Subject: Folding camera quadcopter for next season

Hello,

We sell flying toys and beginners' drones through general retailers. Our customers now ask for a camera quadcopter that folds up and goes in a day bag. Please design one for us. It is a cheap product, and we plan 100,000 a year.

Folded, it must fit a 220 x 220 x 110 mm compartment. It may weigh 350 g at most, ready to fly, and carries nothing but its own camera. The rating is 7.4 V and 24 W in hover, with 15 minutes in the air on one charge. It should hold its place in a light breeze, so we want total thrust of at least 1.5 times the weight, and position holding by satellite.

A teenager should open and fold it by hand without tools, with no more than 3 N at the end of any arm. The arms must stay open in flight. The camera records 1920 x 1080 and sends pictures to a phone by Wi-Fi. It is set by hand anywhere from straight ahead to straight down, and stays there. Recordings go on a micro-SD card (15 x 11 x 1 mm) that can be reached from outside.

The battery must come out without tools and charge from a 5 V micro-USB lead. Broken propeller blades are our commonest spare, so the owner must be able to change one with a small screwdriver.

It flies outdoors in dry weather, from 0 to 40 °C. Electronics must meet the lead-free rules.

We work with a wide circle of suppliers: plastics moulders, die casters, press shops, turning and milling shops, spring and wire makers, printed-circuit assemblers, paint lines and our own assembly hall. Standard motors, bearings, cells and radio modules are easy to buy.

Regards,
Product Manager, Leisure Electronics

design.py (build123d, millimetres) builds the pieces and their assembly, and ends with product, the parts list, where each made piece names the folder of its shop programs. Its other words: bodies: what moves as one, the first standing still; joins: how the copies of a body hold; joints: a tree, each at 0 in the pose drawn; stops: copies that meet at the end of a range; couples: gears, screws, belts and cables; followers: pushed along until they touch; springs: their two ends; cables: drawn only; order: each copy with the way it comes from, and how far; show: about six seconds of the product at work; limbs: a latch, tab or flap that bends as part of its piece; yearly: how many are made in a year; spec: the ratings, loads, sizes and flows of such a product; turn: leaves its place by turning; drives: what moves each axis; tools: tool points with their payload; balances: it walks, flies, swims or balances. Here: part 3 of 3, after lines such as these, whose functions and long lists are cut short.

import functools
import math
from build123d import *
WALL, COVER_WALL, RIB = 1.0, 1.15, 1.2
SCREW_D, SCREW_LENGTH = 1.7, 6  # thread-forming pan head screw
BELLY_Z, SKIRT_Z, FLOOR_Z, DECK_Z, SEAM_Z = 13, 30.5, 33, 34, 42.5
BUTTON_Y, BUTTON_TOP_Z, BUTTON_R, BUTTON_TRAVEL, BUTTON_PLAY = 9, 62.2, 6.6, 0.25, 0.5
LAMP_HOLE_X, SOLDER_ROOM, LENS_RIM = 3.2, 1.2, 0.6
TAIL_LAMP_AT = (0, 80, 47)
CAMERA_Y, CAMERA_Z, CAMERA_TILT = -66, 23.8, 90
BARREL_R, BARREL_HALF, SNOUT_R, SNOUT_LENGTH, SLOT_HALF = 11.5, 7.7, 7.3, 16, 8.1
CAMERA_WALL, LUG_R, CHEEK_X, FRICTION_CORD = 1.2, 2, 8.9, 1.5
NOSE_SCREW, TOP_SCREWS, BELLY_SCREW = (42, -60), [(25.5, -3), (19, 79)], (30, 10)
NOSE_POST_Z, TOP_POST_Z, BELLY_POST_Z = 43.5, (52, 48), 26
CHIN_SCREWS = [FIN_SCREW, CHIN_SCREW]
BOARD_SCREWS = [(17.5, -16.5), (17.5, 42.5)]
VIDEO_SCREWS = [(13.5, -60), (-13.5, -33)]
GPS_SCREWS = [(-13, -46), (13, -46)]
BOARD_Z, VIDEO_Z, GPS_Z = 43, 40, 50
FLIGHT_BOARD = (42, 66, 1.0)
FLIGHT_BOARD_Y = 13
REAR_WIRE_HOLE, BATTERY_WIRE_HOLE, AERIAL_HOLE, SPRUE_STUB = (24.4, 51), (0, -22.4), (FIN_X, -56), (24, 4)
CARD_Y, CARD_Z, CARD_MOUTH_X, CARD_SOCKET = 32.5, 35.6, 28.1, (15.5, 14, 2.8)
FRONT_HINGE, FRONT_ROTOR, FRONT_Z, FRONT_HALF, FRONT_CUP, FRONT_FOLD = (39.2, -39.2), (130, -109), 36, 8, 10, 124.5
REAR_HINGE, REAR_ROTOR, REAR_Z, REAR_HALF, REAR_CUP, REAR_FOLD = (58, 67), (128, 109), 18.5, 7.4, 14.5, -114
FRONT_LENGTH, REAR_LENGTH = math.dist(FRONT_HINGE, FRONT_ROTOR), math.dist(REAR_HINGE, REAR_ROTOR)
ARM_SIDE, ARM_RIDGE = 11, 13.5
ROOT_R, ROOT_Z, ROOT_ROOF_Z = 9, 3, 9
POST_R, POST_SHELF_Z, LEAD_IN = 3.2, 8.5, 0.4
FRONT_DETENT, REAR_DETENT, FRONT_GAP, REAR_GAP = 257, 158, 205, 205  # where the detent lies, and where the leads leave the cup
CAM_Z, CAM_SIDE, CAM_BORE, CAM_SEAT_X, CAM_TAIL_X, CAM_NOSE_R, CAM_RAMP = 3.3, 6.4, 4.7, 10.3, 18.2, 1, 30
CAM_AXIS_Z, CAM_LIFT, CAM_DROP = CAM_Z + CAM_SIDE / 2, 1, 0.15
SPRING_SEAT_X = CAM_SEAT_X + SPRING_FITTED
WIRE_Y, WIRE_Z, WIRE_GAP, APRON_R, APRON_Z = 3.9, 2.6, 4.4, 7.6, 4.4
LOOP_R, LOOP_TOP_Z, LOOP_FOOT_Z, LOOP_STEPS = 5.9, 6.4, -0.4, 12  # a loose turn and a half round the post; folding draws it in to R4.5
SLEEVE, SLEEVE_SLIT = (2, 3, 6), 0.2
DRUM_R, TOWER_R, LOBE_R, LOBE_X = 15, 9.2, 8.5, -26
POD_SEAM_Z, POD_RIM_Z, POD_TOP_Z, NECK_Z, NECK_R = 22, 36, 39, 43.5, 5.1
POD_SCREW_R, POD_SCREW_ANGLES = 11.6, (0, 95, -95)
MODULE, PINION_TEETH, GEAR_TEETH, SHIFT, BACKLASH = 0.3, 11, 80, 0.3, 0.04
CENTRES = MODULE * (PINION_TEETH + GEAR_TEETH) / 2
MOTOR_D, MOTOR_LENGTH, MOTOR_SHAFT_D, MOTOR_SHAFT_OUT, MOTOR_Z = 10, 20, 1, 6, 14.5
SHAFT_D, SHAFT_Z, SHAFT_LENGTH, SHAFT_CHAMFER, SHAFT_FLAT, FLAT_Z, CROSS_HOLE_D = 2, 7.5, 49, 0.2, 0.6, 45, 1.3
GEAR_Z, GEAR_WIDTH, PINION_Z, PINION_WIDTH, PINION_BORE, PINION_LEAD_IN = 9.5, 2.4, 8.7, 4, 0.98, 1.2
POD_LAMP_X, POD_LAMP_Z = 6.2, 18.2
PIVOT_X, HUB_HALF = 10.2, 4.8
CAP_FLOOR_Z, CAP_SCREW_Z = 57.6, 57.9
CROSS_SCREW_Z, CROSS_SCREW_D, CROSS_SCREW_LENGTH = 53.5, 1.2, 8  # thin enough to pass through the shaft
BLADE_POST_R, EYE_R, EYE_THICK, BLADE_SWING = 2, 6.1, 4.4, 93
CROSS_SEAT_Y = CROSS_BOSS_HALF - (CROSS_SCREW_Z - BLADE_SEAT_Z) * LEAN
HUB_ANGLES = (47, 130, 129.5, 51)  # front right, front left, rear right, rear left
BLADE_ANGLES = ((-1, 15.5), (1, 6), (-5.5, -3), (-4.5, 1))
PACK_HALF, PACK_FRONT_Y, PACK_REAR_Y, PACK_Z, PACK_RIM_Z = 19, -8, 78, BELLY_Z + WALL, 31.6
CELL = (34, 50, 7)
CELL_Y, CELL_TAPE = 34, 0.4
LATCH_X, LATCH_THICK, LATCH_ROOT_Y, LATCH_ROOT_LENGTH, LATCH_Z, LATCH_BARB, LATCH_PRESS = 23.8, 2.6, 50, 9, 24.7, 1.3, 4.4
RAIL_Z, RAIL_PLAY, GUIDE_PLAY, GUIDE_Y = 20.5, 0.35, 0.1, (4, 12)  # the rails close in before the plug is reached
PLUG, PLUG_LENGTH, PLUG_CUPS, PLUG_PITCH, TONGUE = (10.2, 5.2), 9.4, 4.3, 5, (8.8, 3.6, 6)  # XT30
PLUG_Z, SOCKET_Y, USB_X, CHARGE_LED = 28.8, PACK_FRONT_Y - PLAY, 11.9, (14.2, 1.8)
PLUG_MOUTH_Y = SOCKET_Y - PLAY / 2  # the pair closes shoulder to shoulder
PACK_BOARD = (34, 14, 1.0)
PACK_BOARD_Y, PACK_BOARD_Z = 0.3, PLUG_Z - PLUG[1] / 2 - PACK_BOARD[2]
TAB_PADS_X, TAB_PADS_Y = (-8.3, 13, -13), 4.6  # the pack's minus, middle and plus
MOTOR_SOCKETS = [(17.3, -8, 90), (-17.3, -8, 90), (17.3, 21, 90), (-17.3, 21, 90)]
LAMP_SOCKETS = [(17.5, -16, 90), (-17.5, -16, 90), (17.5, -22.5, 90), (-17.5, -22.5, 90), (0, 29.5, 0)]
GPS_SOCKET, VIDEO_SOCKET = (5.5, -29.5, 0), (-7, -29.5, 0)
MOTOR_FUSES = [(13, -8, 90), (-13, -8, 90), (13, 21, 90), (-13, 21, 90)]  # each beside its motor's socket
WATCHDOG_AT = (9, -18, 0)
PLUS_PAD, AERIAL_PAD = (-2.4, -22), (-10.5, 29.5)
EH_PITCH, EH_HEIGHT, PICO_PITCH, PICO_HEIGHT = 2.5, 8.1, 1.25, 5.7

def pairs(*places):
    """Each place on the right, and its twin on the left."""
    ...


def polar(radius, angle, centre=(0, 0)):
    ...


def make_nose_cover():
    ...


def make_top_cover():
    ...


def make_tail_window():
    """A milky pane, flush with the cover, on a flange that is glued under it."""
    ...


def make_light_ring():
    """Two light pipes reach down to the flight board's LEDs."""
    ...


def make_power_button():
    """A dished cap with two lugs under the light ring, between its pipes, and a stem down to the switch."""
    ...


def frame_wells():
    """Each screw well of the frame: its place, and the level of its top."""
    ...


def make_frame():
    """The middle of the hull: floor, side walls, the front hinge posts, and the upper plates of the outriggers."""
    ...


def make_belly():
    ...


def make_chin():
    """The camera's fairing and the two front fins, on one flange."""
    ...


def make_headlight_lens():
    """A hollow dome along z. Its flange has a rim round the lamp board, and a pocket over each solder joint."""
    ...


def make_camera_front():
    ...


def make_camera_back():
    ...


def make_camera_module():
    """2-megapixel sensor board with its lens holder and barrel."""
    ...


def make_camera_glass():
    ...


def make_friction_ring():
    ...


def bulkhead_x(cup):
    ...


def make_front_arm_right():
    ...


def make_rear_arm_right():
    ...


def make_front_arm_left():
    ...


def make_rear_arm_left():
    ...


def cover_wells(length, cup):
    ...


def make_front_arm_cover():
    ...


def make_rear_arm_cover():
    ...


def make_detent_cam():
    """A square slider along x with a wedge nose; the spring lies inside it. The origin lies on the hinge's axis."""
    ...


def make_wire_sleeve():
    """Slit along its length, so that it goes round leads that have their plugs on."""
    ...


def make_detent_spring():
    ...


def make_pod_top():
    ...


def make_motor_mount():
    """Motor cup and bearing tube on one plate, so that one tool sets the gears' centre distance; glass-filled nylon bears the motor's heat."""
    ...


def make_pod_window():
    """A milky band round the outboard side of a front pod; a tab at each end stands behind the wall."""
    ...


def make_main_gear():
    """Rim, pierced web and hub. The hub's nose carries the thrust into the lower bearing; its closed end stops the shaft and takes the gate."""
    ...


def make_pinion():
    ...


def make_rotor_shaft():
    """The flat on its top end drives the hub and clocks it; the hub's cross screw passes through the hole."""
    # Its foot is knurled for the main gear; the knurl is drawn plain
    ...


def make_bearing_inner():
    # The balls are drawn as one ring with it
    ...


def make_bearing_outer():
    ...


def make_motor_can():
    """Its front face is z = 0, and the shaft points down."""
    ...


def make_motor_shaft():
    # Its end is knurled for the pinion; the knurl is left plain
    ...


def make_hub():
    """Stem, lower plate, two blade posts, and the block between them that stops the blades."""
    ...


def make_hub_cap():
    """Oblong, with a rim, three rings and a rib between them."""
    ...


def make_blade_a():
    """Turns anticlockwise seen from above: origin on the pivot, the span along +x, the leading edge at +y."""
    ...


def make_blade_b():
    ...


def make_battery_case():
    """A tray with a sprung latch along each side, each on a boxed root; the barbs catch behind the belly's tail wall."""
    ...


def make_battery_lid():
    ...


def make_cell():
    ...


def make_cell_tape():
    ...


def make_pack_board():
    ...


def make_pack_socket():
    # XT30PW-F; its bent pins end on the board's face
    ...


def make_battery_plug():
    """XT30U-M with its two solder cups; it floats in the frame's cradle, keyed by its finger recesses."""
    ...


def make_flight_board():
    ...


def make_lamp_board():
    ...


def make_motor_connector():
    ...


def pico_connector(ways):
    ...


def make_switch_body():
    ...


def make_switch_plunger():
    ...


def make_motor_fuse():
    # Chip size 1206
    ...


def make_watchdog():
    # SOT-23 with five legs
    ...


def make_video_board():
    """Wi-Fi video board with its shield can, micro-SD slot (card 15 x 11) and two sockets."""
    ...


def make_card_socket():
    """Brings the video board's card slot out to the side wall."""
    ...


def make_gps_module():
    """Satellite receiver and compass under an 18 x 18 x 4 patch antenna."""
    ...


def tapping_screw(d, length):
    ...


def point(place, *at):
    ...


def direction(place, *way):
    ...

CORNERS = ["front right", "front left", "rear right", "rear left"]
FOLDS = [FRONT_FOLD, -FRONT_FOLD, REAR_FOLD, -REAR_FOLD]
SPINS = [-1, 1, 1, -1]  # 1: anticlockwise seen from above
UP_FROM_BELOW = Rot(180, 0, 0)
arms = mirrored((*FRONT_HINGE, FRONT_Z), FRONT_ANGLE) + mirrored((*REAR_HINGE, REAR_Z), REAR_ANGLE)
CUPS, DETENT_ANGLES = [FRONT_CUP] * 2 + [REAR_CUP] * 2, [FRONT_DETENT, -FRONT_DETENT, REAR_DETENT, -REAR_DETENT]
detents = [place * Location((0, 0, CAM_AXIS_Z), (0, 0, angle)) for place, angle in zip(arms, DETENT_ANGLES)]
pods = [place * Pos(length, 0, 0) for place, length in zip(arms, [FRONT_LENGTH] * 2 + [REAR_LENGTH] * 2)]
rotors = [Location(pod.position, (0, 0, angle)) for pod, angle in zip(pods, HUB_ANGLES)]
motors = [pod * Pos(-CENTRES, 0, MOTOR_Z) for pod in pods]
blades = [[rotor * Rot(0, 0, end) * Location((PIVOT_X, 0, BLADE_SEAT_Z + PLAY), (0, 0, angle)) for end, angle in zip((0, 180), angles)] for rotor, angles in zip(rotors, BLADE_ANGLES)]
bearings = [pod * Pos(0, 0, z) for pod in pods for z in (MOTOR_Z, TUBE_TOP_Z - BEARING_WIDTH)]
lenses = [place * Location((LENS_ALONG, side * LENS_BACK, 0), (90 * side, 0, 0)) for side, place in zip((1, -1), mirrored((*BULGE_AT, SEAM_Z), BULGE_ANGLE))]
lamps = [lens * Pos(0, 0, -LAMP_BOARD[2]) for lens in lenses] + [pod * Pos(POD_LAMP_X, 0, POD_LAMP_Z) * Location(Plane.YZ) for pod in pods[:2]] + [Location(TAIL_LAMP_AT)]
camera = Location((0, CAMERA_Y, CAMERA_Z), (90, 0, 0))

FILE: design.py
board_top = Location((0, FLIGHT_BOARD_Y, BOARD_Z + FLIGHT_BOARD[2]))
on_board = lambda x, y, turn: board_top * Location((x, y, 0), (0, 0, turn))
switch = on_board(0, BUTTON_Y - FLIGHT_BOARD_Y, 0)
screws = {
    "hinge": [place * Pos(0, 0, POST_SHELF_Z - WALL) * UP_FROM_BELOW for place in arms],
    "pod": [pod * Pos(*polar(POD_SCREW_R, angle), POD_SEAM_Z - WALL) * UP_FROM_BELOW for pod in pods for angle in POD_SCREW_ANGLES],
    "cover": [place * Pos(*at, top - WALL) * UP_FROM_BELOW for place, pod, cup in zip(arms, pods, CUPS) for at, top in cover_wells((pod.position - place.position).length, cup)],
    "blade": [rotor * Pos(x, y, CAP_SCREW_Z) for rotor in rotors for x, y in pairs((PIVOT_X, 0))],
    "nose": [Pos(*at, top - WALL) * UP_FROM_BELOW for at, top in frame_wells()[:2]],
    "top": [Pos(*at, top - WALL) * UP_FROM_BELOW for at, top in frame_wells()[2:]],
    "belly": [Pos(*at, BELLY_POST_Z - WALL) * UP_FROM_BELOW for at in pairs(BELLY_SCREW)],
    "chin": [Pos(*at, DECK_Z) for at in pairs(*CHIN_SCREWS)],
    "board": [Pos(*at, BOARD_Z + FLIGHT_BOARD[2]) for at in pairs(*BOARD_SCREWS)],
    "video": [Pos(*at, VIDEO_Z + 1) for at in VIDEO_SCREWS],
    "gps": [Pos(*at, GPS_Z) * UP_FROM_BELOW for at in GPS_SCREWS],
}

if __name__ == "__main__":
    front_cover, rear_cover, pod_top, mount, window = make_front_arm_cover(), make_rear_arm_cover(), make_pod_top(), make_motor_mount(), make_pod_window()
    cam, spring, can, motor_shaft, pinion, gear, shaft = make_detent_cam(), make_detent_spring(), make_motor_can(), make_motor_shaft(), make_pinion(), make_main_gear(), make_rotor_shaft()
    inner, outer, hub, cap, blade_a, blade_b = make_bearing_inner(), make_bearing_outer(), make_hub(), make_hub_cap(), make_blade_a(), make_blade_b()
    lens, lamp, friction_ring, cell, tape = make_headlight_lens(), make_lamp_board(), make_friction_ring(), make_cell(), make_cell_tape()
    motor_connector, lamp_connector, sleeve, motor_fuse = make_motor_connector(), pico_connector(2), make_wire_sleeve(), make_motor_fuse()
    screw, cross_screw = tapping_screw(SCREW_D, SCREW_LENGTH), tapping_screw(CROSS_SCREW_D, CROSS_SCREW_LENGTH)
    assembly = Compound(children=[
        Location() * make_frame(),  # Frame-1
        Location() * make_nose_cover(),  # Nose cover-1
        Location() * make_top_cover(),  # Top cover-1
        Location() * make_belly(),  # Belly-1
        Location() * make_chin(),  # Chin-1
        Location() * make_tail_window(),  # Tail window-1
        Pos(0, BUTTON_Y, 0) * make_light_ring(),  # Light ring-1
        Pos(0, BUTTON_Y, 0) * make_power_button(),  # Power button-1
        *[place * lens for place in lenses],  # Headlight lens
        *[place * lamp for place in lamps],  # Lamp board
        camera * make_camera_front(),  # Camera front-1
        camera * make_camera_back(),  # Camera back-1
        camera * make_camera_module(),  # Camera module-1
        camera * make_camera_glass(),  # Camera glass-1
        *[camera * Location((side * (BARREL_HALF + CHEEK_X) / 2, 0, 0), (0, 90, 0)) * friction_ring for side in (1, -1)],  # Friction ring
        arms[0] * make_front_arm_right(),  # Front arm right-1
        arms[1] * make_front_arm_left(),  # Front arm left-1
        arms[2] * make_rear_arm_right(),  # Rear arm right-1
        arms[3] * make_rear_arm_left(),  # Rear arm left-1
        *[place * front_cover for place in arms[:2]],  # Front arm cover
        *[place * rear_cover for place in arms[2:]],  # Rear arm cover
        *[place * cam for place in detents],  # Detent cam

        *[place * Location((CAM_SEAT_X, 0, 0), (0, 90, 0)) * spring for place in detents],  # Detent spring
        *[place * Location((bulkhead_x(cup) + (WALL - SLEEVE[2]) / 2, math.copysign(WIRE_Y, fold), WIRE_Z), (0, 90, 0)) * sleeve for place, fold, cup in zip(arms, FOLDS, CUPS)],  # Wire sleeve
        *[place * pod_top for place in pods],  # Pod top
        *[place * mount for place in pods],  # Motor mount
        *[place * window for place in pods[:2]],  # Pod window
        *[place * can for place in motors],  # Motor can
        *[place * motor_shaft for place in motors],  # Motor shaft
        *[place * Location((-CENTRES, 0, PINION_Z), (0, 0, 180)) * pinion for place in pods],  # Pinion
        *[place * gear for place in pods],  # Main gear
        *[place * Pos(0, 0, SHAFT_Z) * shaft for place in rotors],  # Rotor shaft
        *[place * inner for place in bearings],  # Bearing inner ring
        *[place * outer for place in bearings],  # Bearing outer ring
        *[place * hub for place in rotors],  # Hub
        *[place * cap for place in rotors],  # Hub cap
        *[place * blade_a for pair, spin in zip(blades, SPINS) if spin > 0 for place in pair],  # Blade A
        *[place * blade_b for pair, spin in zip(blades, SPINS) if spin < 0 for place in pair],  # Blade B
        Location() * make_battery_case(),  # Battery case-1
        Location() * make_battery_lid(),  # Battery lid-1
        *[Pos(0, CELL_Y, PACK_Z + WALL + k * (CELL[2] + CELL_TAPE)) * tape for k in (0, 1)],  # Cell tape
        *[Pos(0, CELL_Y, PACK_Z + WALL + CELL_TAPE + k * (CELL[2] + CELL_TAPE)) * cell for k in (0, 1)],  # Cell
        Pos(0, PACK_BOARD_Y, PACK_BOARD_Z) * make_pack_board(),  # Pack board-1
        Location() * make_pack_socket(),  # Pack socket-1
        Location() * make_battery_plug(),  # Battery plug-1
        Pos(0, FLIGHT_BOARD_Y, BOARD_Z) * make_flight_board(),  # Flight board-1
        switch * make_switch_body(),  # Switch body-1
        switch * make_switch_plunger(),  # Switch plunger-1
        *[on_board(*at) * motor_fuse for at in MOTOR_FUSES],  # Motor fuse
        on_board(*WATCHDOG_AT) * make_watchdog(),  # Watchdog-1
        *[on_board(*at) * motor_connector for at in MOTOR_SOCKETS],  # Motor connector
        *[on_board(*at) * lamp_connector for at in LAMP_SOCKETS],  # Lamp connector
        on_board(*GPS_SOCKET) * pico_connector(6),  # GPS connector-1
        on_board(*VIDEO_SOCKET) * pico_connector(4),  # Video connector-1
        Pos(0, 0, VIDEO_Z) * make_video_board(),  # Video board-1
        Pos(CARD_MOUTH_X, CARD_Y, CARD_Z) * make_card_socket(),  # Card socket-1
        Pos(0, 0, GPS_Z) * make_gps_module(),  # GPS module-1
        *[place * screw for places in screws.values() for place in places],  # Screw
        *[place * Location((0, CROSS_SEAT_Y, CROSS_SCREW_Z), (-90, 0, 0)) * cross_screw for place in rotors],  # Cross screw
    ])


# ---------------------------------------------------------------- product

def copies(piece, *numbers):
    return [f"{piece}-{n}" for n in numbers]


def screw_names(group, corner=None):
    """The copies of one group of screws, or those of the group at one corner."""
    groups = list(screws)
    first, count = 1 + sum(len(screws[g]) for g in groups[:groups.index(group)]), len(screws[group])
    names = copies("Screw", *range(first, first + count))
    return names if corner is None else names[corner * count // 4:(corner + 1) * count // 4]


def moulded(folder, material, finish):
    return {"folder": folder, "material": material, "finish": finish}


def lead(d, finish, *legs, side=1):
    """A wire along legs (body, place, points), with its corners rounded; side -1 gives the left-hand twin."""
    path = [(body, Vector(point(place, *at))) for body, place, points in legs for at in points]
    path = [(body, Vector(side * at.X, at.Y, at.Z)) for body, at in path]
    through = []
    for k, ((body, start), (end_body, end)) in enumerate(zip(path, path[1:])):
        way, length = (end - start).normalized(), (end - start).length
        first, last = k == 0, k == len(path) - 2
        ease = min(length / (1 if first or last else 2), 7)
        marks = [(body, 0 if first else ease), (end_body, length if last else length - ease)]
        for owner, along in marks[:1] if marks[1][1] - marks[0][1] < 0.5 and not last else marks[1:] if marks[1][1] - marks[0][1] < 0.5 else marks:
            through.append([owner, [round(v, 2) for v in start + way * along], [round(v, 3) for v in way]])
    return {"d": d, "finish": finish, "through": through}


def into_socket(socket, height, pin_offset, rise):
    """The last points of a lead that comes down into a socket of the flight board."""
    x, y, z = point(on_board(*socket), pin_offset, 0, height)
    return [(x, y, z + rise), (x, y, z - 0.5)]


def along_the_arm(corner, across, up):
    """A lead's place in the bundle: along the arm's cover, over its apron, in a loose coil down the smooth post, and out through the gap in the cup.
    The coil takes up the fold like a clock spring, so no lead slides."""
    name, place, side = CORNERS[corner] + " arm", arms[corner - corner % 2], math.copysign(1, FOLDS[corner - corner % 2])
    way_out, y, z, cup = FRONT_GAP - 720 if corner < 2 else REAR_GAP + 360, side * (WIRE_Y + across), WIRE_Z + up, CUPS[corner]
    step, drop = way_out / LOOP_STEPS, (LOOP_TOP_Z - LOOP_FOOT_Z) / LOOP_STEPS
    loop = [(*polar((LOOP_R - across) / math.cos(math.radians(step / 2)), k * step), LOOP_TOP_Z - k * drop + up) for k in range(LOOP_STEPS + 1)]
    length = FRONT_LENGTH if corner < 2 else REAR_LENGTH
    channel = [(length + LOBE_X - 4, y, z + 0.3), (length + LOBE_X - 14, y, z), (cup + 7.5, y, z), (cup + 2, y, APRON_Z + 1.3 + up), (ROOT_R + 0.5, y, APRON_Z + 1.3 + up)]
    return [(name, place, [*channel, *loop[:LOOP_STEPS // 2]]), ("hull", place, [*loop[LOOP_STEPS // 2:], (*polar(13, way_out - side * across * 4.4), LOOP_FOOT_Z + up)])]


def motor_lead(corner, pole):
    """Pole 1 is the minus lead, which ends on the socket's second pin."""
    name, pod, side = CORNERS[corner] + " arm", pods[corner - corner % 2], math.copysign(1, FOLDS[corner - corner % 2])
    y, top = 0.5 * pole, MOTOR_Z + MOTOR_LENGTH
    tower = [(-CENTRES + 3, y, top - 0.4), (-CENTRES + 1, y, top + 1.5), (-CENTRES - 6.2, y, top + 1.5), (-CENTRES - 6.2, y, POD_SEAM_Z + 2), (-CENTRES - 8, y, POD_SEAM_Z - 4),
             (-CENTRES - 9, side * WIRE_Y + y, 9)]
    socket = MOTOR_SOCKETS[corner - corner % 2]
    if corner < 2:
        hull = [(21.5 + y, -37, 37), (21 + y, -26, 55), (17.3, -4, 56 + y)]
    else:
        hull = [(30, 50.2 + y, 18), (25.8, 51 + y, 20), (25.8, 51 + y, 50), (19, 44, 56.5 + y)]
    colour = {(1, 1): "black", (1, -1): "white", (-1, 1): "blue", (-1, -1): "red"}[SPINS[corner], pole]
    return lead(0.9, colour + " plastic", (name, pod, tower), *along_the_arm(corner, 0.46 * pole * side, -0.3),
                ("hull", Location(), hull + into_socket(socket, EH_HEIGHT, pole * EH_PITCH / 2, 4.2)), side=1 - 2 * (corner % 2))


def lamp_colour(pole):
    return "red plastic" if pole > 0 else "black plastic"


def pod_lamp_lead(corner, pole):
    """The lamp board is the same on both sides, so its pads change places in the mirrored arm."""
    side = 1 - 2 * corner
    pad = pole * side
    y = pad * LAMP_HOLE_X
    pod = [(POD_LAMP_X, y, POD_LAMP_Z), (4.2, y, POD_LAMP_Z), (1, pad * 5.5, POD_LAMP_Z), (-8, pad * 7, POD_LAMP_Z - 1), (-CENTRES - 2, pad * 7.1, 15),
           *[(-CENTRES - 7.3, -4.5, 11.5)] * (pad < 0), (-CENTRES - 8.3, WIRE_Y + 0.35 * pole, 9.5)]
    hull = [(23 + 0.4 * pole, -38, 37.5), (22.5 + 0.4 * pole, -26, 54), (18.5, -10, 54.5)]
    return lead(0.6, lamp_colour(pole), (CORNERS[corner] + " arm", pods[0], pod), *along_the_arm(corner, 0.35 * pole, 0.45),
                ("hull", Location(), hull + into_socket(LAMP_SOCKETS[0], PICO_HEIGHT, pole * PICO_PITCH / 2, 4.5)), side=side)


def headlight_lead(side, pole):
    x = pole * LAMP_HOLE_X
    hull = [(22 + 0.4 * pole, -58, 48), (20 + 0.4 * pole, -28, 53)]
    return lead(0.6, lamp_colour(pole), ("hull", lamps[0], [(x, 0, 0), (x, 0, -5)]), ("hull", Location(), hull + into_socket(LAMP_SOCKETS[2], PICO_HEIGHT, pole * PICO_PITCH / 2, 3.5)), side=side)


def tail_lamp_lead(pole):
    x, (_, y, z) = pole * LAMP_HOLE_X, TAIL_LAMP_AT
    return lead(0.6, lamp_colour(pole), ("hull", Location(), [(x, y, z), (x, y, z - 4), (x, y - 10, z - 4), (x / 3, 52, 53.5), *into_socket(LAMP_SOCKETS[4], PICO_HEIGHT, pole * PICO_PITCH / 2, 3.8)]))


def battery_lead(pole):
    """Soldered to the board and the plug on the bench; its bow lets the plug pass through the floor and turn into its cradle."""
    x, y, cup, bow = pole * PLUS_PAD[0], PLUS_PAD[1] + FLIGHT_BOARD_Y, PLUG_MOUTH_Y - PLUG_LENGTH - PLUG_CUPS + 0.8, -10 * pole
    return lead(1.6, lamp_colour(pole), ("hull", Location(), [(x, cup, PLUG_Z + 1), (x, cup, DECK_Z + 3), (x + bow, cup + 2, DECK_Z + 3), (x + bow, y, DECK_Z + 3), (x, y, DECK_Z + 3), (x, y, BOARD_Z)]))


def module_leads(socket, ways, path):
    """One core for each way of a socket, side by side along a path of (y, z)."""
    colours = ["red", "black", "white", "yellow", "green", "blue"]
    offsets = [PICO_PITCH * (k - (ways - 1) / 2) for k in range(ways)]
    return [lead(0.6, colour + " plastic", ("hull", Location(), [(socket[0] + x, y, z) for y, z in path] + into_socket(socket, PICO_HEIGHT, x, 4.3))) for colour, x in zip(colours, offsets)]


def fin_aerial(side):
    """A Wi-Fi dipole on its coaxial lead, from the video board down into a fin."""
    x, y = AERIAL_HOLE
    return lead(0.8, "grey plastic", ("hull", Location(), [(15.3, -54, VIDEO_Z + 1), (15.3, -54, VIDEO_Z + 7), (x, y, VIDEO_Z + 7), (x, y, 26), (x, -48, 2)]), side=side)


def radio_aerial():
    """A quarter wave of wire, from the flight board down to the floor in the tail."""
    x, y = AERIAL_PAD[0], AERIAL_PAD[1] + FLIGHT_BOARD_Y
    return lead(0.6, "white plastic", ("hull", Location(), [(x, y, BOARD_Z), (x, y, DECK_Z + 0.4), (x, y + 24, DECK_Z + 0.4)]))


def cell_tab(pad, upper):
    """A flat nickel tab, from a cell's end to its pad on the top or the underside of the pack board."""
    x, y, face, rise = TAB_PADS_X[pad], PACK_BOARD_Y + TAB_PADS_Y, PACK_BOARD_Z + PACK_BOARD[2] * upper, 1.8 if upper else -5
    return lead(0.2, "nickel", ("battery", Location(), [(x, CELL_Y - CELL[1] / 2, face + rise), (x, y, face + rise), (x, y, face)]))


ARM_NAMES = ["Front arm right-1", "Front arm left-1", "Rear arm right-1", "Rear arm left-1"]
COVER_NAMES = copies("Front arm cover", 1, 2) + copies("Rear arm cover", 1, 2)
BLADE_NAMES = [copies("Blade B", 1, 2), copies("Blade A", 1, 2), copies("Blade A", 3, 4), copies("Blade B", 3, 4)]
SILVER, DARK, BLACK = "#77747a paint", "#4b4a50 plastic", "#222225 plastic"
MOTOR = "coreless motor 10 x 20, knurled shaft 1, 7.4 V, 42000 rpm, 2 A, 2.5 A peak"
BEARING = "ball bearing MR52ZZ, 2 x 5 x 2.5"
CAMERA_MODULE = "camera module 2 MP 1920 x 1080 with M7 lens, 3.3 V"
SWITCH = "tactile switch 6 x 6 x 5, surface mount, 3.5 N"
UP, DOWN = [0, 0, 1], [0, 0, -1]
LATCH_AT = (LATCH_X - LATCH_THICK / 2, LATCH_ROOT_Y + 1.5, PACK_RIM_Z - 3)

bodies = {"hull": ["Frame-1"],
          "camera": ["Camera front-1", "Camera back-1", "Camera module-1", "Camera glass-1", *copies("Friction ring", 1, 2)],
          "button": ["Power button-1", "Switch plunger-1"],
          "battery": ["Battery case-1", "Battery lid-1", *copies("Cell tape", 1, 2), *copies("Cell", 1, 2), "Pack board-1", "Pack socket-1"]}
# Every soldered joint, on the boards and at their wires and tabs, is made with lead-free SAC305 (tin, silver, copper)
joins = [["Tail window-1", "Top cover-1", "glue"], ["Light ring-1", "Top cover-1", "glue"],
         *[[name, "Frame-1", "glue"] for name in copies("Lamp board", 1, 2, 5)], *[[f"Headlight lens-{n}", f"Lamp board-{n}", "glue"] for n in (1, 2)],
         *[[name, "Flight board-1", "solder"] for name in ["Switch body-1", "Watchdog-1", *copies("Motor fuse", 1, 2, 3, 4), "GPS connector-1", "Video connector-1", *copies("Motor connector", 1, 2, 3, 4), *copies("Lamp connector", 1, 2, 3, 4, 5)]],
         ["Camera back-1", "Camera front-1", "weld"], ["Camera module-1", "Camera front-1", "glue"], ["Camera glass-1", "Camera module-1", "glue"],
         ["Battery lid-1", "Battery case-1", "weld"], ["Pack board-1", "Battery case-1", "glue"], ["Pack socket-1", "Pack board-1", "solder"], ["Card socket-1", "Frame-1", "glue"],
         ["Cell tape-1", "Battery case-1", "glue"], ["Cell-1", "Cell tape-1", "glue"], ["Cell tape-2", "Cell-1", "glue"], ["Cell-2", "Cell tape-2", "glue"]]
joints = [{"name": "camera tilt", "type": "hinge", "on": "hull", "moves": "camera", "at": [0, CAMERA_Y, CAMERA_Z], "axis": [1, 0, 0], "range": [0, CAMERA_TILT], "holds_by": ["Friction ring-1", "Chin-1"]},
          {"name": "power button", "type": "slide", "on": "hull", "moves": "button", "at": [0, BUTTON_Y, BUTTON_TOP_Z], "axis": DOWN, "range": [-BUTTON_PLAY, BUTTON_TRAVEL], "holds_by": ["Switch plunger-1", "Switch body-1"]},
          {"name": "battery", "type": "slide", "on": "hull", "moves": "battery", "at": [0, CELL_Y, RAIL_Z], "axis": [0, 1, 0], "range": [0, 80], "comes_out": True,
           "after": {"right latch": LATCH_PRESS, "left latch": LATCH_PRESS}, "holds_by": ["Battery case-1", "Belly-1"]}]
stops = [{"joint": "camera tilt", "at": at, "between": ["Camera front-1", "Chin-1"]} for at in (0, CAMERA_TILT)]
stops += [{"joint": "power button", "at": -BUTTON_PLAY, "between": ["Power button-1", "Light ring-1"]}, {"joint": "power button", "at": BUTTON_TRAVEL, "between": ["Switch plunger-1", "Switch body-1"]},
          {"joint": "battery", "at": 0, "between": ["Battery case-1", "Belly-1"]}]
couples, followers, springs, drives, arm_steps, propeller_steps = [], [], [], [], [], []

for k, corner in enumerate(CORNERS):
    n, shell, front = k + 1, "Frame-1" if k < 2 else "Belly-1", k < 2
    one = lambda piece: f"{piece}-{n}"
    inner_rings, outer_rings = copies("Bearing inner ring", 2 * n - 1, 2 * n), copies("Bearing outer ring", 2 * n - 1, 2 * n)
    lamp_name, inward = f"Lamp board-{n + 2}", direction(detents[k], -1, 0, 0)
    bodies[corner + " arm"] = [ARM_NAMES[k], COVER_NAMES[k], one("Pod top"), one("Motor mount"), one("Motor can"), one("Wire sleeve"), *outer_rings, *screw_names("pod", k), *screw_names("cover", k), *[one("Pod window"), lamp_name] * front]
    bodies[corner + " detent"] = [one("Detent cam")]
    bodies[corner + " motor"] = [one("Motor shaft"), one("Pinion")]
    bodies[corner + " rotor"] = [one("Rotor shaft"), one("Main gear"), one("Hub"), one("Hub cap"), one("Cross screw"), *inner_rings, *screw_names("blade", k)]
    joins += [[one("Motor can"), one("Motor mount"), "press"], [one("Motor can"), one("Motor mount"), "glue"], [one("Pinion"), one("Motor shaft"), "press"], [one("Main gear"), one("Rotor shaft"), "press"],
              *[[name, one("Motor mount"), "press"] for name in outer_rings],
              *[[lamp_name, one("Motor mount"), "glue"]] * front]
    joints += [{"name": corner + " fold", "type": "hinge", "on": "hull", "moves": corner + " arm", "at": point(arms[k], 0, 0, ARM_SIDE / 2), "axis": [0, 0, math.copysign(1, FOLDS[k])],
                "range": [0, abs(FOLDS[k])], "holds_by": [one("Detent cam"), ARM_NAMES[k]], "lifted": not front},
               {"name": corner + " detent", "type": "slide", "on": "hull", "moves": corner + " detent", "at": point(detents[k], CAM_SEAT_X, 0, 0), "axis": inward, "range": [-CAM_LIFT, CAM_DROP]},
               {"name": corner + " rotor", "type": "hinge", "on": corner + " arm", "moves": corner + " rotor", "at": point(pods[k], 0, 0, POD_SEAM_Z), "axis": [0, 0, SPINS[k]]},
               {"name": corner + " motor", "type": "hinge", "on": corner + " arm", "moves": corner + " motor", "at": point(motors[k], 0, 0, 0), "axis": [0, 0, SPINS[k]]}]
    stops += [{"joint": corner + " fold", "at": at, "between": [ARM_NAMES[k], shell]} for at in (0, abs(FOLDS[k]))]
    # The teeth run in a synthetic PTFE grease for plastics, put on before the arm is closed
    couples += [{"follows": corner + " motor", "drive": corner + " rotor", "ratio": -GEAR_TEETH / PINION_TEETH, "between": [one("Pinion"), one("Main gear")]}]
    followers += [{"joint": corner + " detent", "between": [one("Detent cam"), ARM_NAMES[k]], "toward": 1}]
    springs += [{"copy": one("Detent spring"), "from": ["hull", point(detents[k], SPRING_SEAT_X, 0, 0)], "to": [corner + " detent", point(detents[k], CAM_SEAT_X, 0, 0)]}]
    drives += [{"joint": corner + " rotor", "by": [one("Motor can"), one("Motor shaft")], "rated": 0.012, "peak": 0.02, "speed": 25000, "brake": False}]
    for b, (name, place, angle) in enumerate(zip(BLADE_NAMES[k], blades[k], BLADE_ANGLES[k])):
        blade = f"{corner} blade {b + 1}"
        bodies[blade] = [name]
        joints += [{"name": blade, "type": "hinge", "on": corner + " rotor", "moves": blade, "at": point(place, 0, 0, EYE_THICK / 2), "axis": UP, "range": [-BLADE_SWING - angle, BLADE_SWING - angle], "holds_by": "load"}]
        stops += [{"joint": blade, "at": end - angle, "between": [name, one("Hub")]} for end in (-BLADE_SWING, BLADE_SWING)]
    outboard = direction(pods[k], 1, 0, 0)
    arm_steps += [
        {"group": corner + " detent", "steps": [{"put": [one("Detent cam")]}, {"put": [one("Detent spring")], "from": direction(detents[k], 1, 0, 0), "travel": 10}]},
        {"group": corner + " motor", "steps": [{"put": [one("Motor can"), one("Motor shaft")]}, {"put": [one("Pinion")], "from": DOWN, "travel": 8}]},
        {"group": corner + " drive", "steps": [{"put": [one("Motor mount")]}, {"put": [inner_rings[0], outer_rings[0]], "from": DOWN, "travel": 8}, {"put": [inner_rings[1], outer_rings[1]], "from": UP, "travel": 8},
                                               {"put": [f"@{corner} motor"], "from": UP, "travel": 40}, *[{"put": [lamp_name], "from": outboard, "travel": 15}] * front]},
        {"group": corner + " wheel", "steps": [{"put": [one("Rotor shaft")]}, {"put": [one("Main gear")], "from": DOWN, "travel": 10}]},
        {"group": corner + " arm", "steps": [{"put": [ARM_NAMES[k]]}, *[{"put": [one("Pod window")], "from": UP, "travel": 12}] * front,
                                             {"put": [f"@{corner} drive"], "from": UP, "travel": 20}, {"put": [one("Pod top")], "from": UP, "travel": 25}, {"put": screw_names("pod", k), "from": DOWN, "travel": 30},
                                             {"put": [f"@{corner} wheel"], "from": DOWN, "travel": 60},
                                             # The hub is pinned on while the pod is open, and the wheel can be held up
                                             {"put": [one("Hub")], "from": UP, "travel": 16}, {"put": [one("Cross screw")], "from": direction(rotors[k], 0, 1, 0), "travel": 8},
                                             {"put": [one("Wire sleeve")], "from": DOWN, "travel": 6},
                                             {"put": [COVER_NAMES[k]], "from": DOWN, "travel": 18}, {"put": screw_names("cover", k), "from": DOWN, "travel": 25}]}]
    propeller_steps += [{"put": BLADE_NAMES[k], "from": UP, "travel": 20}, {"put": [one("Hub cap")], "from": UP, "travel": 8}, {"put": screw_names("blade", k), "from": UP, "travel": 10}]


def hinge_steps(*numbers):
    """An arm drops on its post unloaded. Its cam and spring, pinched by 2 mm, then go into their trough and stay there by themselves."""
    return [{"put": [f"@{CORNERS[n - 1]} {group}"], "from": UP, "travel": travel} for n in numbers for group, travel in (("arm", 40), ("detent", 15))]


def at_corners(joint, value, corners=CORNERS):
    return {f"{corner} {joint}": value for corner in corners}


def rotors_parked(turns):
    """After so many turns each hub stops where its blades will point ahead once its arm is folded."""
    return {f"{corner} rotor": 360 * turns + (180 - fold - angle) * spin % 360 for corner, fold, angle, spin in zip(CORNERS, FOLDS, HUB_ANGLES, SPINS)}


def blades_swung(swing):
    """Both blades of each propeller lie the same way, across the hub."""
    return {f"{corner} blade {b + 1}": way * swing - angle for corner, angles in zip(CORNERS, BLADE_ANGLES) for b, (way, angle) in enumerate(zip((1, -1), angles))}


product = {
    "name": "Folding camera quadcopter",
    "yearly": 100000,
    "pieces": {
        "Frame": moulded("frame", "ABS", SILVER),
        "Nose cover": moulded("nose_cover", "ABS", SILVER),
        "Top cover": moulded("top_cover", "ABS", SILVER),
        "Belly": moulded("belly", "ABS", SILVER),
        "Chin": moulded("chin", "ABS", SILVER),
        "Tail window": moulded("tail_window", "PC", "#e6e6f0 plastic"),
        "Light ring": moulded("light_ring", "PC", "#e6e6f0 plastic"),
        "Power button": moulded("power_button", "ABS", DARK),
        "Headlight lens": moulded("headlight_lens", "PC", "#e6e6f0 plastic"),
        "Lamp board": {"folder": "lamp_board", "material": "FR4", "finish": "white plastic"},
        "Camera front": moulded("camera_front", "ABS", DARK),
        "Camera back": moulded("camera_back", "ABS", DARK),
        "Camera module": {"bought": CAMERA_MODULE, "material": "circuit board and plastic", "finish": BLACK, "grams": 1.2},
        "Camera glass": {"bought": CAMERA_MODULE, "material": "glass", "finish": "clear", "grams": 0.03},
        "Friction ring": {"bought": "ORING 4x1.5"},
        "Front arm right": moulded("front_arm_right", "ABS", DARK),
        "Front arm left": moulded("front_arm_left", "ABS", DARK),
        "Rear arm right": moulded("rear_arm_right", "ABS", DARK),
        "Rear arm left": moulded("rear_arm_left", "ABS", DARK),
        "Front arm cover": moulded("front_arm_cover", "ABS", DARK),
        "Rear arm cover": moulded("rear_arm_cover", "ABS", DARK),
        "Detent cam": moulded("detent_cam", "acetal (POM)", "white plastic"),
        "Detent spring": {"folder": "detent_spring", "material": "stainless steel 304", "finish": "steel"},
        "Wire sleeve": {"bought": "slit silicone cable sleeve 2 x 3 x 6", "material": "silicone", "finish": "black rubber", "grams": 0.03},
        "Pod top": moulded("pod_top", "ABS", DARK),
        "Motor mount": moulded("motor_mount", "PA6-GF30", BLACK),
        "Pod window": moulded("pod_window", "PC", "#f2f2f6 plastic"),
        "Motor can": {"bought": MOTOR, "material": "steel, nickel plated", "finish": "nickel", "grams": 7.8},
        "Motor shaft": {"bought": MOTOR, "material": "stainless steel", "finish": "steel", "grams": 0.2},
        "Pinion": moulded("pinion", "acetal (POM)", "white plastic"),
        "Main gear": moulded("main_gear", "acetal (POM)", "white plastic"),
        "Rotor shaft": {"folder": "rotor_shaft", "material": "stainless steel 304", "finish": "steel"},
        "Bearing inner ring": {"bought": BEARING, "material": "bearing steel", "finish": "steel", "grams": 0.06},
        "Bearing outer ring": {"bought": BEARING, "material": "bearing steel", "finish": "steel", "grams": 0.14},
        "Hub": moulded("hub", "PA6", BLACK),
        "Hub cap": moulded("hub_cap", "PA6", BLACK),
        "Blade A": moulded("blade_a", "PP", "#3c3a40 plastic"),
        "Blade B": moulded("blade_b", "PP", "#3c3a40 plastic"),
        "Battery case": moulded("battery_case", "ABS", DARK),
        "Battery lid": moulded("battery_lid", "ABS", DARK),
        "Cell tape": {"bought": "double-sided foam tape 24 x 40 x 0.4", "material": "foam", "finish": "white foam", "grams": 0.1},
        "Cell": {"bought": "lithium polymer pouch cell 703450, 3.7 V, 1200 mAh, 20 C", "material": "foil pouch, lithium polymer", "finish": "silver foil", "grams": 23},
        "Pack board": {"folder": "pack_board", "material": "FR4", "finish": "green plastic"},
        "Pack socket": {"bought": "XT30PW-F socket, 2 poles, keyed, 15 A", "material": "nylon and plated brass", "finish": "yellow plastic", "grams": 1.3},
        "Battery plug": {"bought": "XT30U-M plug, 2 poles, keyed, 15 A", "material": "nylon and plated brass", "finish": "yellow plastic", "grams": 0.9},
        "Flight board": {"folder": "flight_board", "material": "FR4", "finish": "green plastic"},
        "Switch body": {"bought": SWITCH, "material": "pa6", "finish": "black plastic", "grams": 0.25},
        "Switch plunger": {"bought": SWITCH, "material": "pom", "finish": "grey plastic", "grams": 0.03},
        "Motor fuse": {"bought": "chip fuse 1206, 2.5 A, fast, 32 V", "material": "ceramic", "finish": "white plastic", "grams": 0.01},
        "Watchdog": {"bought": "watchdog and reset chip, SOT-23-5, 3.3 V, 1.6 s", "material": "plastic and tinned copper", "finish": "black plastic", "grams": 0.02},
        "Motor connector": {"bought": "JST EH socket and plug, 2 poles, 3 A", "material": "nylon and tinned brass", "finish": "white plastic", "grams": 0.28},
        "Lamp connector": {"bought": "PicoBlade socket and plug, 2 poles, 1 A", "material": "nylon and tinned brass", "finish": "white plastic", "grams": 0.08},
        "GPS connector": {"bought": "PicoBlade socket and plug, 6 poles, 1 A", "material": "nylon and tinned brass", "finish": "white plastic", "grams": 0.18},
        "Video connector": {"bought": "PicoBlade socket and plug, 4 poles, 1 A", "material": "nylon and tinned brass", "finish": "white plastic", "grams": 0.13},
        "Video board": {"bought": "Wi-Fi video module with micro-SD slot, 7.4 V 1.5 W", "material": "circuit board", "finish": "green paint", "grams": 4.5},
        "Card socket": {"bought": "micro-SD extension socket on a flat lead, push-push", "material": "circuit board and steel", "finish": "steel", "grams": 0.8},
        "GPS module": {"bought": "GPS and compass module with patch antenna, 3.3 V 0.1 W", "material": "ceramic and circuit board", "finish": "#c8a882 paint", "grams": 7.5},
        "Screw": {"bought": "TAPPING 1.7x6"},
        "Cross screw": {"bought": "TAPPING 1.2x8"},
    },
    "bodies": bodies,
    "joins": joins,
    "joints": joints,
    "stops": stops,
    "couples": couples,
    "followers": followers,
    "springs": springs,
    "drives": drives,
    "limbs": [{"name": name, "of": "Battery case-1", "box": [[min(side * x for x in (PACK_HALF + 1, LATCH_X + 2)), LATCH_AT[1], LATCH_Z - 1], [max(side * x for x in (PACK_HALF + 1, LATCH_X + 2)), PACK_REAR_Y + 1, PACK_RIM_Z + 1]],
               "at": [side * LATCH_AT[0], *LATCH_AT[1:]], "axis": [0, 0, side], "range": [0, LATCH_PRESS]} for name, side in (("right latch", 1), ("left latch", -1))],
    "tools": [{"on": "Camera front-1", "at": point(camera, 0, 0, SNOUT_LENGTH), "payload_kg": 0}],
    "balances": True,
    # Rails: 7.4 V from two cells, through the pack board's 15 A fuse and protection transistors and the XT30 pair to J1 of the flight board,
    # 3.2 A in hover and 10.3 A at most (8.4 V, all four motors at their limit); 3.3 V, 0.1 A, from its regulator.
    # The pack is charged outside the hull, at its micro-USB socket: 0.6 A from 0 to 45 C, with balancing and a charging light.
    # Motors: each on 7.4 V through its own 2.5 A fuse F1 to F4, and a low-side transistor Q1 to Q4 over a shunt R21 to R24, by two 26 AWG leads through its hinge to J2 to J5 (3 A). No brakes, no encoders.
    # A winding of 1.03 ohm would take 8.2 A if blocked. The processor reads each shunt and holds its motor to 2.5 A, and to 1.4 A after 10 s above that;
    # a motor that reaches 2.5 A at under half duty for 0.1 s is blocked, and all four stop. If that limit fails, the motor's fuse blows.
    # Watchdog: after 1.6 s without a pulse from the flight program it resets the processor, whose pins let go; R25 to R28 then pull the gates
    # of Q1 to Q4 low. After a reset the program leaves the motors off until SW1 is pressed.
    # Lamps (10 mA): front pods, headlights and tail on J6 to J10, switched by Q5. Satellite module and compass: 3.3 V, serial line and I2C on J11.
    # Video board (0.2 A): 7.4 V and serial line on J12; flat cables go from it to the camera and the card socket.
    # Stop: the power button SW1 has the processor cut all four gates and its own supply; pulling the pack cuts everything.
    # Aerials, each with a free end: one for Wi-Fi in each fin, and the radio's on J13.
    "cables": [
        *[motor_lead(corner, pole) for corner in range(4) for pole in (1, -1)],
        *[pod_lamp_lead(corner, pole) for corner in range(2) for pole in (1, -1)],
        *[headlight_lead(side, pole) for side in (1, -1) for pole in (1, -1)],
        *[wire(pole) for wire in (tail_lamp_lead, battery_lead) for pole in (1, -1)],
        fin_aerial(1), fin_aerial(-1), radio_aerial(),
        cell_tab(0, False), cell_tab(1, False), cell_tab(1, True), cell_tab(2, True),
        lead(0.3, "#c87820 plastic", ("hull", Location(), [(8, -31, VIDEO_Z + 1.8), (8, -26, VIDEO_Z + 1.8), (8, -18, CARD_Z + 1), (14, 2, CARD_Z + 1), (18, 14, CARD_Z + 1), (18, CARD_Y - CARD_SOCKET[1] / 2, CARD_Z + 1)])),
        *module_leads(GPS_SOCKET, 6, [(-35.5, GPS_Z - 1.4), (-31, GPS_Z - 1.4), (-24, 54)]),
        *module_leads(VIDEO_SOCKET, 4, [(-32.7, VIDEO_Z + 4.2), (-32.7, 54)]),
        lead(0.4, "#c87820 plastic", ("camera", camera, [(0, 0, -0.5), (0, 0.7, -9), (0, 0.7, -13.5)]), ("hull", Location(), [(0, -48.5, 28), (0, -52, 34), (0, -50, VIDEO_Z - 1), (0, -45, VIDEO_Z - 1)])),
    ],
    "order": [
        *arm_steps,
        {"group": "camera", "steps": [{"put": ["Camera front-1"]}, {"put": ["Camera module-1", "Camera glass-1"], "from": [0, 1, 0], "travel": 20}, {"put": ["Camera back-1"], "from": [0, 1, 0], "travel": 10},
                                      {"put": ["Friction ring-1"], "from": [1, 0, 0], "travel": 6}, {"put": ["Friction ring-2"], "from": [-1, 0, 0], "travel": 6}]},
        {"group": "chin", "steps": [{"put": ["Chin-1"]}, {"put": ["@camera"], "turn": {"at": [0, CAMERA_Y, CAMERA_Z], "axis": [1, 0, 0], "angle": 88}, "from": UP, "travel": 30}]},
        *[{"group": f"headlight {n}", "steps": [{"put": [f"Lamp board-{n}"]}, {"put": [f"Headlight lens-{n}"], "from": direction(lenses[n - 1], 0, 0, 1), "travel": 5}]} for n in (1, 2)],
        {"group": "nose", "steps": [{"put": ["Nose cover-1"]}, {"put": ["GPS module-1"], "from": DOWN, "travel": 20}, {"put": screw_names("gps"), "from": DOWN, "travel": 20}]},
        {"group": "belly", "steps": [{"put": ["Belly-1"]}, *hinge_steps(3, 4)]},
        {"group": "flight board", "steps": [{"put": ["Flight board-1"]}, {"put": ["Watchdog-1", *copies("Motor fuse", 1, 2, 3, 4)], "from": UP, "travel": 10},
                                            {"put": ["Switch body-1", "Switch plunger-1"], "from": UP, "travel": 10},
                                            {"put": ["GPS connector-1", "Video connector-1", *copies("Motor connector", 1, 2, 3, 4), *copies("Lamp connector", 1, 2, 3, 4, 5)], "from": UP, "travel": 10}]},
        {"group": "top", "steps": [{"put": ["Top cover-1"]}, {"put": ["Tail window-1", "Light ring-1"], "from": DOWN, "travel": 25}, {"put": ["Power button-1"], "from": DOWN, "travel": 25}]},
        {"group": "pack board", "steps": [{"put": ["Pack board-1"]}, {"put": ["Pack socket-1"], "from": UP, "travel": 10}]},
        {"group": "cells", "steps": [{"put": ["Cell tape-1"]}, *[{"put": [name], "from": UP, "travel": 10} for name in ("Cell-1", "Cell tape-2", "Cell-2")]]},
        # Socket and cell tabs are soldered on the bench; cells and board then go into the case together
        {"group": "battery", "steps": [{"put": ["Battery case-1"]}, {"put": ["@cells", "@pack board"], "from": UP, "travel": 22}, {"put": ["Battery lid-1"], "from": UP, "travel": 10}]},
        {"put": ["Frame-1"]},
        {"put": ["@chin"], "from": DOWN, "travel": 15},
        {"put": screw_names("chin"), "from": UP, "travel": 20},
        {"put": ["Video board-1", "Card socket-1"], "from": UP, "travel": 15},
        {"put": screw_names("video"), "from": UP, "travel": 15},
        *[{"put": [name], "from": UP, "travel": 15} for name in ("@headlight 1", "@headlight 2", "Lamp board-5")],
        *hinge_steps(1, 2),
        {"put": ["@nose"], "from": UP, "travel": 20},
        {"put": screw_names("nose") + screw_names("hinge")[:2], "from": DOWN, "travel": 50},
        # The flight board comes with its battery lead soldered on; the plug drops through the floor, and goes into its cradle from below
        {"put": ["@flight board"], "from": UP, "travel": 25},
        {"put": screw_names("board"), "from": UP, "travel": 25},
        {"put": ["Battery plug-1"], "from": DOWN, "travel": 8},
        {"put": ["@belly"], "from": DOWN, "travel": 20},
        {"put": screw_names("belly") + screw_names("hinge")[2:], "from": DOWN, "travel": 30},
        {"put": ["@top"], "from": UP, "travel": 25},
        {"put": screw_names("top"), "from": DOWN, "travel": 45},
        *propeller_steps,
        {"put": ["@battery"], "from": [0, 1, 0], "travel": 105},
    ],
    "show": [
        {"move": {"power button": BUTTON_TRAVEL}, "seconds": 0.2},
        {"move": {"power button": 0}, "light": True, "seconds": 0.2},
        {"move": {**rotors_parked(3), "camera tilt": 60}, "seconds": 2.5, "steady": True},
        {"move": {"camera tilt": 0, **blades_swung(88)}, "seconds": 0.8},
        {"move": at_corners("fold", FRONT_FOLD, CORNERS[:2]), "seconds": 1.1},
        {"move": at_corners("fold", -REAR_FOLD, CORNERS[2:]), "seconds": 1.1},
    ],
    "spec": {"grams": 270, "volts": 7.4, "watts": 24, "run_hours": 0.25},
}
